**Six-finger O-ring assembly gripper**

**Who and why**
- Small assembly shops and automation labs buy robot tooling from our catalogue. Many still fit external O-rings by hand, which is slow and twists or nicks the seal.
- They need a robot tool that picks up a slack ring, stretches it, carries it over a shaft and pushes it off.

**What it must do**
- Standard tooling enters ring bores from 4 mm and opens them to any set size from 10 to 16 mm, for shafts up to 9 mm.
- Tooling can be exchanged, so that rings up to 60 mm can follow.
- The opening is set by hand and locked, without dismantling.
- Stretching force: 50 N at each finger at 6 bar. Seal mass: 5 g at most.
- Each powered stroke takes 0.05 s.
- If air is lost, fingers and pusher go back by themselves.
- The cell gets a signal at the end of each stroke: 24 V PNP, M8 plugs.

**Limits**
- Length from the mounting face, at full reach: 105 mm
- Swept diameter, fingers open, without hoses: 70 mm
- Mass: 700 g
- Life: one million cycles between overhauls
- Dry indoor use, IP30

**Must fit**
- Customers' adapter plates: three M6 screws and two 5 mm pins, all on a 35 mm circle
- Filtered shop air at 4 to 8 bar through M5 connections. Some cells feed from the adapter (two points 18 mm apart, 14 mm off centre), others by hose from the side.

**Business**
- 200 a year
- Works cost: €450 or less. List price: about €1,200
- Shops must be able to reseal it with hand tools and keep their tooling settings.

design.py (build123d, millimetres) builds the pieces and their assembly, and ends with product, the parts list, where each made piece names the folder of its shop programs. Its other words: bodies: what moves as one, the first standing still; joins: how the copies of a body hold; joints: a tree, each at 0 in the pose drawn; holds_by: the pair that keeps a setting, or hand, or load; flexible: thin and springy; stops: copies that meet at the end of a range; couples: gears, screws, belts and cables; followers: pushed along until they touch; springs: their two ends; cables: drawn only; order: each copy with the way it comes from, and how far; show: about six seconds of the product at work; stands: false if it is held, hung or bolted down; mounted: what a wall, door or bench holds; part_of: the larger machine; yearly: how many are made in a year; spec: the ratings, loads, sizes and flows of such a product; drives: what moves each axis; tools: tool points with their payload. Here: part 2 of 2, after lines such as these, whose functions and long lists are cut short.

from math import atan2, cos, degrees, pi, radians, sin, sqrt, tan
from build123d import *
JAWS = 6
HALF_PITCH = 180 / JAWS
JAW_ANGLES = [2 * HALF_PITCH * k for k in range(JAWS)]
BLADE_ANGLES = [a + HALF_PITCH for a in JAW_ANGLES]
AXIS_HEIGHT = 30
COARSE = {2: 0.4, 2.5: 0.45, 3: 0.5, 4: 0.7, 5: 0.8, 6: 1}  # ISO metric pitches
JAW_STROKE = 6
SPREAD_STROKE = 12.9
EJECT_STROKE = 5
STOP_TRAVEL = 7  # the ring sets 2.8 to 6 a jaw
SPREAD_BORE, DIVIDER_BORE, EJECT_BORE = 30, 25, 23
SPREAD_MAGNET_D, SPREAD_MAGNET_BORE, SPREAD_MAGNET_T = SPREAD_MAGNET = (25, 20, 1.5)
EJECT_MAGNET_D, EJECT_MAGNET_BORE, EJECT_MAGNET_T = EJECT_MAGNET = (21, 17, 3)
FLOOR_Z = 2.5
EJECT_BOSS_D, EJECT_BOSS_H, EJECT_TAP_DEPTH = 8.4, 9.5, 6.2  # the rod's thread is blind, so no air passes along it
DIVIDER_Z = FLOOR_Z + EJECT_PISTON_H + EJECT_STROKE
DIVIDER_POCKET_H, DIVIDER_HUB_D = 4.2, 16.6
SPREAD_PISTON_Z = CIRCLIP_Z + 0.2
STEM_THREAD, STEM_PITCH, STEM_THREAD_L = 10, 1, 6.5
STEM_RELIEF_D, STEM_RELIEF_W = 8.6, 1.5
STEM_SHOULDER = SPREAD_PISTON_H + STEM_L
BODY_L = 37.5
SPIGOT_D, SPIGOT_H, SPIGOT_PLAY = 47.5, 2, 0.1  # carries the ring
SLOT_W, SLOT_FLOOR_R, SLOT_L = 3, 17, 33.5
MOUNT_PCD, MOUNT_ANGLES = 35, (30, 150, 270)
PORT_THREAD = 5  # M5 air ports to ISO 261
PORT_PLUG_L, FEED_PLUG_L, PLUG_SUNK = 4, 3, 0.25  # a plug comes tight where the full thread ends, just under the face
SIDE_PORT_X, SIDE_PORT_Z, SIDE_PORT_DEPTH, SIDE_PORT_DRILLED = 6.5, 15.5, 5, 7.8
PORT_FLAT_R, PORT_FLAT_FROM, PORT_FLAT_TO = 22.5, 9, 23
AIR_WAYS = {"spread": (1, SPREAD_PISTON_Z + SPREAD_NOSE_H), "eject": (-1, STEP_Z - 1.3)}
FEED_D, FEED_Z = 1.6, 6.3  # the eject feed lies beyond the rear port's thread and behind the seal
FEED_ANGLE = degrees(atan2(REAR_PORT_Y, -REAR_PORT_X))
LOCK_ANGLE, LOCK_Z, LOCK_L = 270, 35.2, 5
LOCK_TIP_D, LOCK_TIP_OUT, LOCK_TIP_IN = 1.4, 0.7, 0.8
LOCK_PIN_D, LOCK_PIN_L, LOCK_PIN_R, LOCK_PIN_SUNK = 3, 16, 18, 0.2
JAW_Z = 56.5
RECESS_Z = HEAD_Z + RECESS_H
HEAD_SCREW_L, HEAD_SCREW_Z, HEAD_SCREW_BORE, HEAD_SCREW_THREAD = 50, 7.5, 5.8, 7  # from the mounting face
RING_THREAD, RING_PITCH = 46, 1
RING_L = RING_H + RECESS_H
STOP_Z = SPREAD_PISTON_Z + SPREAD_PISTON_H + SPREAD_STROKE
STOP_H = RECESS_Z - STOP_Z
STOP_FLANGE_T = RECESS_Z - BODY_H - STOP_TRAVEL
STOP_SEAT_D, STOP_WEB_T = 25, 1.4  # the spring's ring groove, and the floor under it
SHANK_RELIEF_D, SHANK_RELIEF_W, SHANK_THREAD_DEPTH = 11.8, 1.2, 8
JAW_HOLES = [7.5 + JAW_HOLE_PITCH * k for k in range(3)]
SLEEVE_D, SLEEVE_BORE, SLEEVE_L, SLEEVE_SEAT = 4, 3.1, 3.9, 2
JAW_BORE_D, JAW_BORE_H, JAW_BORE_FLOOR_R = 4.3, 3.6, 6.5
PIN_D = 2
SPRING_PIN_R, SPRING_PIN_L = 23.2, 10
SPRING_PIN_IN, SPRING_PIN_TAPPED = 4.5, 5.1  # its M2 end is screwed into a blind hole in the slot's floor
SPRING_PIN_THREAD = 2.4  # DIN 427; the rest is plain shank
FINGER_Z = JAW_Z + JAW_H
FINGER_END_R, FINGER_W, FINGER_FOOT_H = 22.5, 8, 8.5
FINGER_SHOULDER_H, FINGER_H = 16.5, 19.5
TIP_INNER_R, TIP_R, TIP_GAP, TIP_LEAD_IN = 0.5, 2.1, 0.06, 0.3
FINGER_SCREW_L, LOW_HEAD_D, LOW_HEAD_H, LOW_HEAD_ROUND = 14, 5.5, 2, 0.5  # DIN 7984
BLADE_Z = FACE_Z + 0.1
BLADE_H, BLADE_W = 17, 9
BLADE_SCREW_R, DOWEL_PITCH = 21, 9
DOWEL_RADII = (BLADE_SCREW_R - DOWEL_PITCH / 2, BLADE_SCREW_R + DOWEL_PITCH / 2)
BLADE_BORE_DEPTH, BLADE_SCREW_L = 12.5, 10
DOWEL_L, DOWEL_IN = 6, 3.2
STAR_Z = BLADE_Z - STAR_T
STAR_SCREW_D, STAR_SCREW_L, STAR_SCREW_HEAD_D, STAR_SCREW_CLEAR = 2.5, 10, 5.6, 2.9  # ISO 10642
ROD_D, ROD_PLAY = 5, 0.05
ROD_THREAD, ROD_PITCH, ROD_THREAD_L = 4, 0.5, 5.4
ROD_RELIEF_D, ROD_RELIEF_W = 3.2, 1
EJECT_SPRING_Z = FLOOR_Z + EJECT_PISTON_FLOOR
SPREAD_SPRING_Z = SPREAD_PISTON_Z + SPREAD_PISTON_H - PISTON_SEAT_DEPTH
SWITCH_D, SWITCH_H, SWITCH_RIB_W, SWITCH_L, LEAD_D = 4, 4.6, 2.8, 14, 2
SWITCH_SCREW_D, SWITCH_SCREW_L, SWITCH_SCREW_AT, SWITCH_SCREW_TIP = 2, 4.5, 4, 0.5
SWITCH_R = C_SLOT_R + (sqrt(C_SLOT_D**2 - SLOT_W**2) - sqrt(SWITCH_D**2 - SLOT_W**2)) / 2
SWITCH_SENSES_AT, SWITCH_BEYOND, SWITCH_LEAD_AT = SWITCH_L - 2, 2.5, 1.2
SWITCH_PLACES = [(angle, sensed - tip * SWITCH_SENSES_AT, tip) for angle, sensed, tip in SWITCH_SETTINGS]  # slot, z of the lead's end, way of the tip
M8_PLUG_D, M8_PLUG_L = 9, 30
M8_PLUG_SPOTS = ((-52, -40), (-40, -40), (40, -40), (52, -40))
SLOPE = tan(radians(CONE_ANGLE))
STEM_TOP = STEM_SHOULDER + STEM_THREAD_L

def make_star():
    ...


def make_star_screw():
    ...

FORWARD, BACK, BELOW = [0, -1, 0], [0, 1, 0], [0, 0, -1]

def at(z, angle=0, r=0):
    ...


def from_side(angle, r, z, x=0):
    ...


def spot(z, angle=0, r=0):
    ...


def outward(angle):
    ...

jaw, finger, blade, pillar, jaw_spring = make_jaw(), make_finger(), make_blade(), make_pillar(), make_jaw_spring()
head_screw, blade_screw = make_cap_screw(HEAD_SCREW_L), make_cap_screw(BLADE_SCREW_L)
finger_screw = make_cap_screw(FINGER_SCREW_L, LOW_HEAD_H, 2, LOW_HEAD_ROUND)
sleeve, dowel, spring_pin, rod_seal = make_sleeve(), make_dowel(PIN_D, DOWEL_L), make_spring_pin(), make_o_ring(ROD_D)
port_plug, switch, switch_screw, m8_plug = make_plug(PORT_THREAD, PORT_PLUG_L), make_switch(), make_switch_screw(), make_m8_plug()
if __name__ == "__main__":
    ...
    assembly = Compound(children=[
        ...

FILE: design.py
        *[at(JAW_Z + JAW_BORE_H, a, JAW_BORE_FLOOR_R) * Rot(0, 90, 0) * jaw_spring for a in JAW_ANGLES],  # Jaw spring
        *[at(JAW_Z - SPRING_PIN_IN, a, SPRING_PIN_R) * spring_pin for a in JAW_ANGLES],  # Spring pin
        *[at(FINGER_Z - SLEEVE_SEAT, a, r) * sleeve for a in JAW_ANGLES for r in JAW_HOLES[1:]],  # Centring sleeve
        *[at(FINGER_Z, a) * finger for a in JAW_ANGLES],  # Finger
        *[at(FINGER_Z + FINGER_FOOT_H, a, r) * finger_screw for a in JAW_ANGLES for r in JAW_HOLES[::2]],  # Finger screw
        at(STAR_Z, HALF_PITCH) * make_star(),  # Star-1
        at(BLADE_Z) * make_star_screw(),  # Star screw-1
        *[at(BLADE_Z, a) * blade for a in BLADE_ANGLES],  # Blade
        *[at(BLADE_Z + DOWEL_IN - DOWEL_L, a, r) * dowel for a in BLADE_ANGLES for r in DOWEL_RADII],  # Blade dowel
        *[at(BLADE_Z + BLADE_H - BLADE_BORE_DEPTH, a, BLADE_SCREW_R) * blade_screw for a in BLADE_ANGLES],  # Blade screw
        *[at(z, a, SWITCH_R) * Rot(90 * (1 - tip), 0, 0) * switch for a, z, tip in SWITCH_PLACES],  # Magnetic switch
        *[from_side(a, SLOT_FLOOR_R, z + tip * SWITCH_SCREW_AT) * switch_screw for a, z, tip in SWITCH_PLACES],  # Switch screw
        *[Pos(x, y, M8_PLUG_D / 2) * Rot(90, 0, 0) * m8_plug for x, y in M8_PLUG_SPOTS],  # Switch plug
    ])


def copies(name, count, first=1):
    return [f"{name}-{k}" for k in range(first, first + count)]


def pair(name, k):
    """The two copies that belong to jaw or blade k."""
    return copies(name, 2, 2 * k - 1)


def made(folder, material, finish, *threads):
    return {"folder": folder, "material": material, "finish": finish, **({"threads": list(threads)} if threads else {})}


def thread(male, d, pitch, z0, z1):
    return {"male": male, "d": d, "pitch": pitch, "from": [0, 0, z0], "to": [0, 0, z1]}


def put(names, way, travel):
    return {"put": names if isinstance(names, list) else [names], "from": way, "travel": travel}


def lead(angle, z, tip, x, y):
    """A switch's three-core lead: out through the mouth of its slot, round the body, to its plug."""
    way, station = outward(angle), z + tip * SWITCH_LEAD_AT
    start = spot(station, angle, SWITCH_R + SWITCH_H - SWITCH_D / 2)
    return {"d": LEAD_D, "finish": "black rubber", "through": [["frame", start, way], ["frame", spot(station, angle, 0.7 * abs(x)), way], ["frame", [x, start[1], AXIS_HEIGHT], BELOW],
                                                               ["frame", [x, y + 3, M8_PLUG_D / 2], FORWARD], ["frame", [x, y, M8_PLUG_D / 2], FORWARD]]}


SIX = range(1, JAWS + 1)
WORKING_BAR, HIGHEST_BAR = 6, 8
SPREAD_AREA = pi / 4 * (SPREAD_BORE**2 - ROD_D**2)
EJECT_AREA = pi / 4 * EJECT_BORE**2
STROKE_SECONDS = 0.05
FINGER_LOAD = 50
RING_TURN = 360 * STOP_TRAVEL / RING_PITCH
SWITCH = "magnetic cylinder switch for 4 mm C-slot, screw-clamped, PNP, 24 V 0.1 A, with lead at right angles"
LOCK_SCREW = f"set screw with brass tip M3 x {LOCK_L}, socket 1.5"

product = {
    "name": "Six-finger pneumatic O-ring assembly gripper",
    "yearly": 200,
    "pieces": {
        "Body": made("body", "aluminium 6061-T6", "black anodised"),
        "Head": made("head", "aluminium 6061-T6", "black anodised"),
        "Pillar": made("pillar", "brass C360", "brass"),
        "Stroke ring": made("stroke_ring", "aluminium 6061-T6", "aluminium", thread(False, RING_THREAD, RING_PITCH, SPIGOT_H, RING_L)),
        # The stop is not magnetic, so that it leaves the field of the spread piston's magnet alone
        "Stroke stop": made("stroke_stop", "stainless steel 303", "stainless steel", thread(True, RING_THREAD, RING_PITCH, STOP_H - STOP_FLANGE_T, STOP_H)),
        "Divider": made("divider", "aluminium 6061-T6", "aluminium"),
        "Ejector piston": made("ejector_piston", "brass C360", "brass", thread(False, ROD_THREAD, ROD_PITCH, EJECT_BOSS_H - EJECT_TAP_DEPTH, EJECT_BOSS_H)),
        "Ejector rod": made("ejector_rod", "stainless steel 303", "stainless steel", thread(True, ROD_THREAD, ROD_PITCH, 0, ROD_THREAD_L - ROD_RELIEF_W)),
        "Spread piston": made("spread_piston", "brass C360", "brass", thread(True, STEM_THREAD, STEM_PITCH, STEM_SHOULDER + STEM_RELIEF_W, STEM_TOP)),
        "Cone": made("cone", "case-hardening steel 16MnCr5", "ground steel", thread(False, STEM_THREAD, STEM_PITCH, 0, SHANK_THREAD_DEPTH)),
        "Star": made("star", "steel C45", "nickel"),
        "Jaw": made("jaw", "case-hardening steel 16MnCr5", "ground steel"),
        "Finger": made("finger", "alloy steel 42CrMo4", "blackened steel"),
        "Blade": made("blade", "aluminium 6061-T6", "aluminium"),
        "Ejector spring": made("ejector_spring", "spring steel", "steel"),
        "Spread spring": made("spread_spring", "spring steel", "steel"),
        "Jaw spring": made("jaw_spring", "spring steel", "steel"),
        "Head screw": {"bought": f"ISO4762 M3x{HEAD_SCREW_L}"},
        "Blade screw": {"bought": f"ISO4762 M3x{BLADE_SCREW_L}", "finish": "blackened steel"},
        "Star screw": {"bought": f"ISO10642 M{STAR_SCREW_D}x{STAR_SCREW_L}"},
        "Finger screw": {"bought": f"low-head socket screw DIN 7984 M3 x {FINGER_SCREW_L}", "material": "stainless steel A2", "finish": "stainless steel", "grams": 1.1,
                         "threads": [thread(True, 3, COARSE[3], 0, -FINGER_SCREW_L)]},
        "Port plug": {"bought": f"ISO4026 M{PORT_THREAD}x{PORT_PLUG_L}"},  # set in thread sealant
        "Feed plug": {"bought": f"ISO4026 M3x{FEED_PLUG_L}"},  # set in thread sealant
        "Lock screw": {"bought": LOCK_SCREW, "material": "steel, 45H", "finish": "black steel", "grams": 0.15, "threads": [thread(True, 3, COARSE[3], LOCK_TIP_OUT, LOCK_L)]},
        "Lock screw tip": {"bought": LOCK_SCREW, "material": "brass", "finish": "brass", "grams": 0.02},
        "Lock pin": {"bought": f"ISO2338 {LOCK_PIN_D}x{LOCK_PIN_L}"},
        "Spring pin": {"bought": f"slotted headless screw with shank DIN 427 M{PIN_D} x {SPRING_PIN_L}", "material": "stainless steel A2", "finish": "stainless steel", "grams": 0.2,
                       "threads": [thread(True, PIN_D, COARSE[PIN_D], 0, SPRING_PIN_THREAD)]},
        "Blade dowel": {"bought": f"ISO2338 {PIN_D}x{DOWEL_L}"},
        "Centring sleeve": {"bought": "centring sleeve 4 h7 x 3.9 for M3", "material": "steel", "finish": "ground steel", "grams": 0.15},
        "Circlip": {"bought": "spiral retaining ring for a 30 bore, 2.2 x 0.64, groove 31 x 0.75", "material": "stainless spring steel 301", "finish": "stainless steel", "grams": 1, "flexible": True},
        "Bore seal": {"bought": "ORING 27x1.5", "material": "rubber NBR"},
        "Divider seal": {"bought": "ORING 22x1.5", "material": "rubber NBR"},
        "Ejector seal": {"bought": "ORING 20x1.5", "material": "rubber NBR"},
        "Rod seal": {"bought": "ORING 5x1.5", "material": "rubber NBR"},
        "Magnet": {"bought": "ring magnet 25 x 20 x 1.5, magnetised along, bonded neodymium, 0.65 T", "material": "neodymium", "finish": "black plastic", "grams": 1.6},
        "Ejector magnet": {"bought": "ring magnet 21 x 17 x 3, magnetised along, bonded neodymium, 0.65 T", "material": "neodymium", "finish": "black plastic", "grams": 2.1},
        "Magnetic switch": {"bought": SWITCH, "material": "PA12", "finish": "black plastic", "grams": 1,
                            "threads": [{"male": False, "d": SWITCH_SCREW_D, "pitch": COARSE[SWITCH_SCREW_D], "from": [-SWITCH_D / 2, 0, SWITCH_SCREW_AT], "to": [SWITCH_H - SWITCH_D / 2, 0, SWITCH_SCREW_AT]}]},
        "Switch screw": {"bought": SWITCH, "material": "stainless steel A2", "finish": "stainless steel", "grams": 0.1,
                         "threads": [thread(True, SWITCH_SCREW_D, COARSE[SWITCH_SCREW_D], 0, SWITCH_SCREW_L)]},
        "Switch plug": {"bought": "moulded cable plug M8 A, 3 pins, 60 V, 3 A", "material": "TPU", "finish": "black plastic", "grams": 4},
    },
    "bodies": {
        "frame": ["Body-1", "Head-1"],
        "spread piston": ["Spread piston-1", "Bore seal-1", "Rod seal-2", "Magnet-1", "Cone-1"],
        "ejector": ["Ejector piston-1", "Ejector seal-1", "Ejector magnet-1", "Ejector rod-1", "Star-1", "Star screw-1",
                    *copies("Blade", JAWS), *copies("Blade dowel", 2 * JAWS), *copies("Blade screw", JAWS)],
        "ring": ["Stroke ring-1"],
        "stop": ["Stroke stop-1", "Lock pin-1"],
        **{f"jaw {k}": [f"Jaw-{k}", f"Jaw spring-{k}", f"Finger-{k}", *pair("Finger screw", k), *pair("Centring sleeve", k)] for k in SIX},
    },
    "joins": [
        ["Ejector magnet-1", "Ejector piston-1", "glue"],
        ["Magnet-1", "Spread piston-1", "glue"],
        ["Lock pin-1", "Stroke stop-1", "press"],
        *[[dowel, f"Blade-{k}", "glue"] for k in SIX for dowel in pair("Blade dowel", k)],
    ],
    "joints": [
        {"name": "spread", "type": "slide", "on": "frame", "moves": "spread piston", "at": spot(SPREAD_PISTON_Z), "axis": FORWARD, "range": [0, SPREAD_STROKE]},
        {"name": "eject", "type": "slide", "on": "frame", "moves": "ejector", "at": spot(FLOOR_Z), "axis": FORWARD, "range": [0, EJECT_STROKE]},
        *[{"name": f"jaw {k}", "type": "slide", "on": "frame", "moves": f"jaw {k}", "at": spot(JAW_Z + JAW_BORE_H, a, JAW_HOLES[2]), "axis": outward(a), "range": [0, SPREAD_STROKE * SLOPE]}
          for k, a in zip(SIX, JAW_ANGLES)],
        {"name": "stroke ring", "type": "hinge", "on": "frame", "moves": "ring", "at": spot(BODY_L), "axis": FORWARD, "range": [0, RING_TURN],
         "holds_by": ["Lock screw tip-1", "Lock pin-1"]},  # the screw clamps the stop's pin, and the stop's thread holds the ring
        {"name": "stroke stop", "type": "slide", "on": "frame", "moves": "stop", "at": spot(STOP_Z), "axis": FORWARD, "range": [-STOP_TRAVEL, 0]},
    ],
    "stops": [
        {"joint": "spread", "at": 0, "between": ["Spread piston-1", "Divider-1"]},
        {"joint": "spread", "at": SPREAD_STROKE, "between": ["Spread piston-1", "Stroke stop-1"]},
        {"joint": "eject", "at": 0, "between": ["Ejector piston-1", "Body-1"]},
        {"joint": "eject", "at": EJECT_STROKE, "between": ["Ejector piston-1", "Divider-1"]},
        {"joint": "stroke stop", "at": 0, "between": ["Stroke stop-1", "Head-1"]},
        {"joint": "stroke stop", "at": -STOP_TRAVEL, "between": ["Stroke stop-1", "Body-1"]},
    ],
    "couples": [{"follows": "stroke stop", "drive": "stroke ring", "ratio": -RING_PITCH / 360, "between": ["Stroke stop-1", "Stroke ring-1"]}],
    "followers": [{"joint": f"jaw {k}", "between": [f"Jaw-{k}", "Cone-1"], "toward": -1} for k in SIX],
    "springs": [
        {"copy": "Ejector spring-1", "from": ["ejector", spot(EJECT_SPRING_Z)], "to": ["frame", spot(DIVIDER_Z + DIVIDER_POCKET_H)]},
        {"copy": "Spread spring-1", "from": ["spread piston", spot(SPREAD_SPRING_Z)], "to": ["stop", spot(RECESS_Z - STOP_WEB_T)]},
        *[{"copy": f"Jaw spring-{k}", "from": [f"jaw {k}", spot(JAW_Z + JAW_BORE_H, a, JAW_BORE_FLOOR_R)], "to": ["frame", spot(JAW_Z + JAW_BORE_H, a, SPRING_PIN_R - PIN_D / 2)]}
          for k, a in zip(SIX, JAW_ANGLES)],
    ],
    # Rated and peak are pressure times area. After springs, seals, friction on the cone and the jaws' tipping in their slots, 6 bar gives the open
    # tips 360 N in all at a friction of 0.15, and the rated 300 N up to 0.2; the jaws would lock at 0.23. The blades get 185 N.
    "drives": [
        {"joint": joint, "by": ["Body-1", piston], "rated": round(area * WORKING_BAR / 10), "peak": round(area * HIGHEST_BAR / 10), "speed": round(stroke / STROKE_SECONDS)}
        for joint, piston, area, stroke in (("spread", "Spread piston-1", SPREAD_AREA, SPREAD_STROKE), ("eject", "Ejector piston-1", EJECT_AREA, EJECT_STROKE))
    ],
    # Fingers and blades are change parts, cut to order for rings of 4 to 60 mm. These fingers enter bores from 4 mm and open them to 10 to 16 mm,
    # or to 25 mm when slid out with the inner screw in the middle hole. The fitted blades strip from 2.9 mm of spread on; other shafts take their BLADE_SETS.
    "tools": [{"on": "Finger-1", "at": spot(FINGER_Z + FINGER_SHOULDER_H, 0, TIP_R), "payload_kg": 0.005}],
    # Air, 4 to 8 bar, 11 cm3 a cycle: one 3/2 valve of the cell feeds port A (spread, +x), another port B (eject, -x).
    # 24 V DC from the cell's controller, 10 mA a switch and 0.1 A an output at most, on pins 1 (+) and 3 (0 V) of each plug.
    # Magnetic switch-1 reads the spread piston's powered stroke and Magnetic switch-2 the ejector's; 3 and 4 read their returns.
    # Each reaches a PNP input by pin 4 of its plug.
    # The cell's stop button drops both valves: the chambers vent, and the springs close the jaws and pull the blades back.
    "cables": [lead(*place, *plug) for place, plug in zip(SWITCH_PLACES, M8_PLUG_SPOTS)],
    # Rod, cone, spring pins and the screws of head, star, fingers and blades take medium threadlocker; seals, cone and T-slots are greased.
    # The rod seals pass the rod's flats on a thimble. A forked pusher holds each jaw spring in while its pin is screwed down between the tines.
    # A depth stop on the driver sets each pin's top just under the crown of the jaw's bore. The head screws are tightened to 1 N m.
    # Each blade is set midway between its fingers before its screw is tightened.
    # For service, the star screw comes out between the open fingers; after the three head screws the head lifts off with all its tooling.
    "order": [
        {"put": ["Body-1"]},
        put(copies("Port plug", 2), BACK, 10),
        put("Feed plug-1", outward(FEED_ANGLE), 10),
        {"group": "ejector piston", "steps": [{"put": ["Ejector piston-1"]}, put("Ejector magnet-1", BACK, 10), put("Ejector seal-1", FORWARD, 10), put("Ejector rod-1", FORWARD, 10)]},
        put("@ejector piston", FORWARD, 45),
        put("Ejector spring-1", FORWARD, 70),
        {"group": "divider", "steps": [{"put": ["Divider-1"]}, put("Divider seal-1", BACK, 12), put("Rod seal-1", FORWARD, 10)]},
        put("@divider", FORWARD, 60),
        put("Circlip-1", FORWARD, 55),
        {"group": "stop", "steps": [{"put": ["Stroke stop-1"]}, put("Lock pin-1", FORWARD, 20)]},
        {"group": "spread piston", "steps": [{"put": ["Spread piston-1"]}, put("Bore seal-1", BACK, 10), put("Rod seal-2", BACK, 10), put("Magnet-1", BACK, 10),
                                             put("Spread spring-1", FORWARD, 35), put("@stop", FORWARD, 25), put("Cone-1", FORWARD, 25)]},
        put("@spread piston", FORWARD, 55),
        put("Stroke ring-1", FORWARD, 35),
        put(copies("Pillar", 3), FORWARD, 35),
        put("Head-1", FORWARD, 25),
        put(copies("Head screw", 3), BACK, 65),
        *[step for k, a in zip(SIX, JAW_ANGLES) for step in (put(f"Jaw-{k}", outward(a), 25), put(f"Jaw spring-{k}", outward(a), 25), put(f"Spring pin-{k}", FORWARD, 25))],
        put("Star-1", FORWARD, 12),
        put("Star screw-1", FORWARD, 15),
        put(copies("Centring sleeve", 2 * JAWS), FORWARD, 8),
        *[step for k in SIX for step in (put(f"Finger-{k}", FORWARD, 25), put(pair("Finger screw", k), FORWARD, 30))],
        *[step for k in SIX for step in ({"group": f"blade {k}", "steps": [{"put": [f"Blade-{k}"]}, put(pair("Blade dowel", k), BACK, 8)]}, put(f"@blade {k}", FORWARD, 28))],
        put(copies("Blade screw", JAWS), FORWARD, 30),
        put(["Lock screw-1", "Lock screw tip-1"], BELOW, 18),
        *[put([f"Magnetic switch-{k}", f"Switch screw-{k}"], BACK, 45) for k in (1, 2, 3, 4)],
        put(copies("Switch plug", 2), [-1, 0, 0], 30),
        put(copies("Switch plug", 2, 3), [1, 0, 0], 30),
    ],
    "show": [
        {"move": {"spread": SPREAD_STROKE}, "seconds": 1.2},
        {"move": {"eject": EJECT_STROKE}, "seconds": 0.8},
        {"move": {"eject": 0}, "seconds": 0.6},
        {"move": {"spread": 0}, "seconds": 0.8},
        {"move": {"stroke ring": 720}, "seconds": 1.2},
        {"move": {"spread": SPREAD_STROKE - 2 * RING_PITCH}, "seconds": 0.6},
        {"move": {"eject": EJECT_STROKE}, "seconds": 0.5},
        {"move": {"eject": 0, "spread": 0}, "seconds": 0.6},
    ],
    "stands": False,
    "mounted": ["Body-1"],
    "part_of": "assembly robot",
    "spec": {
        "size": [None, FINGER_Z + FINGER_H, None],
        "grams": 600,
        "ip": 30,
        "mates": [["Body-1", "M5"], ["Body-1", "M6"], ["Body-1", f"PCD {MOUNT_PCD}"]],
        "flows": [{"of": "air", "bar": WORKING_BAR, "in": list(from_side(270, PORT_FLAT_R - 1, SIDE_PORT_Z, side * SIDE_PORT_X).position), "out": chamber, "bore": 1}
                  for (side, _), chamber in zip(AIR_WAYS.values(), (spot(SPREAD_PISTON_Z + 1, 90, (SPREAD_BORE + SPREAD_MAGNET_D) / 4), spot(FEED_Z, 90, (EJECT_BORE + EJECT_MAGNET_D) / 4)))],
        "loads": [{"in": "Body-1", "bar": HIGHEST_BAR},
                  *[{"on": f"Finger-{k}", "newtons": FINGER_LOAD, "way": outward(a + 180), "at": spot(FINGER_Z + FINGER_SHOULDER_H + 1, a, TIP_R)} for k, a in zip(SIX, JAW_ANGLES)]],
        "work": [{"drive": "spread", "by": "fluid", "out": "jaw 1", "travel": JAW_STROKE, "newtons": JAWS * FINGER_LOAD, "rated": round(SPREAD_AREA * WORKING_BAR / 10)}],
    },
}
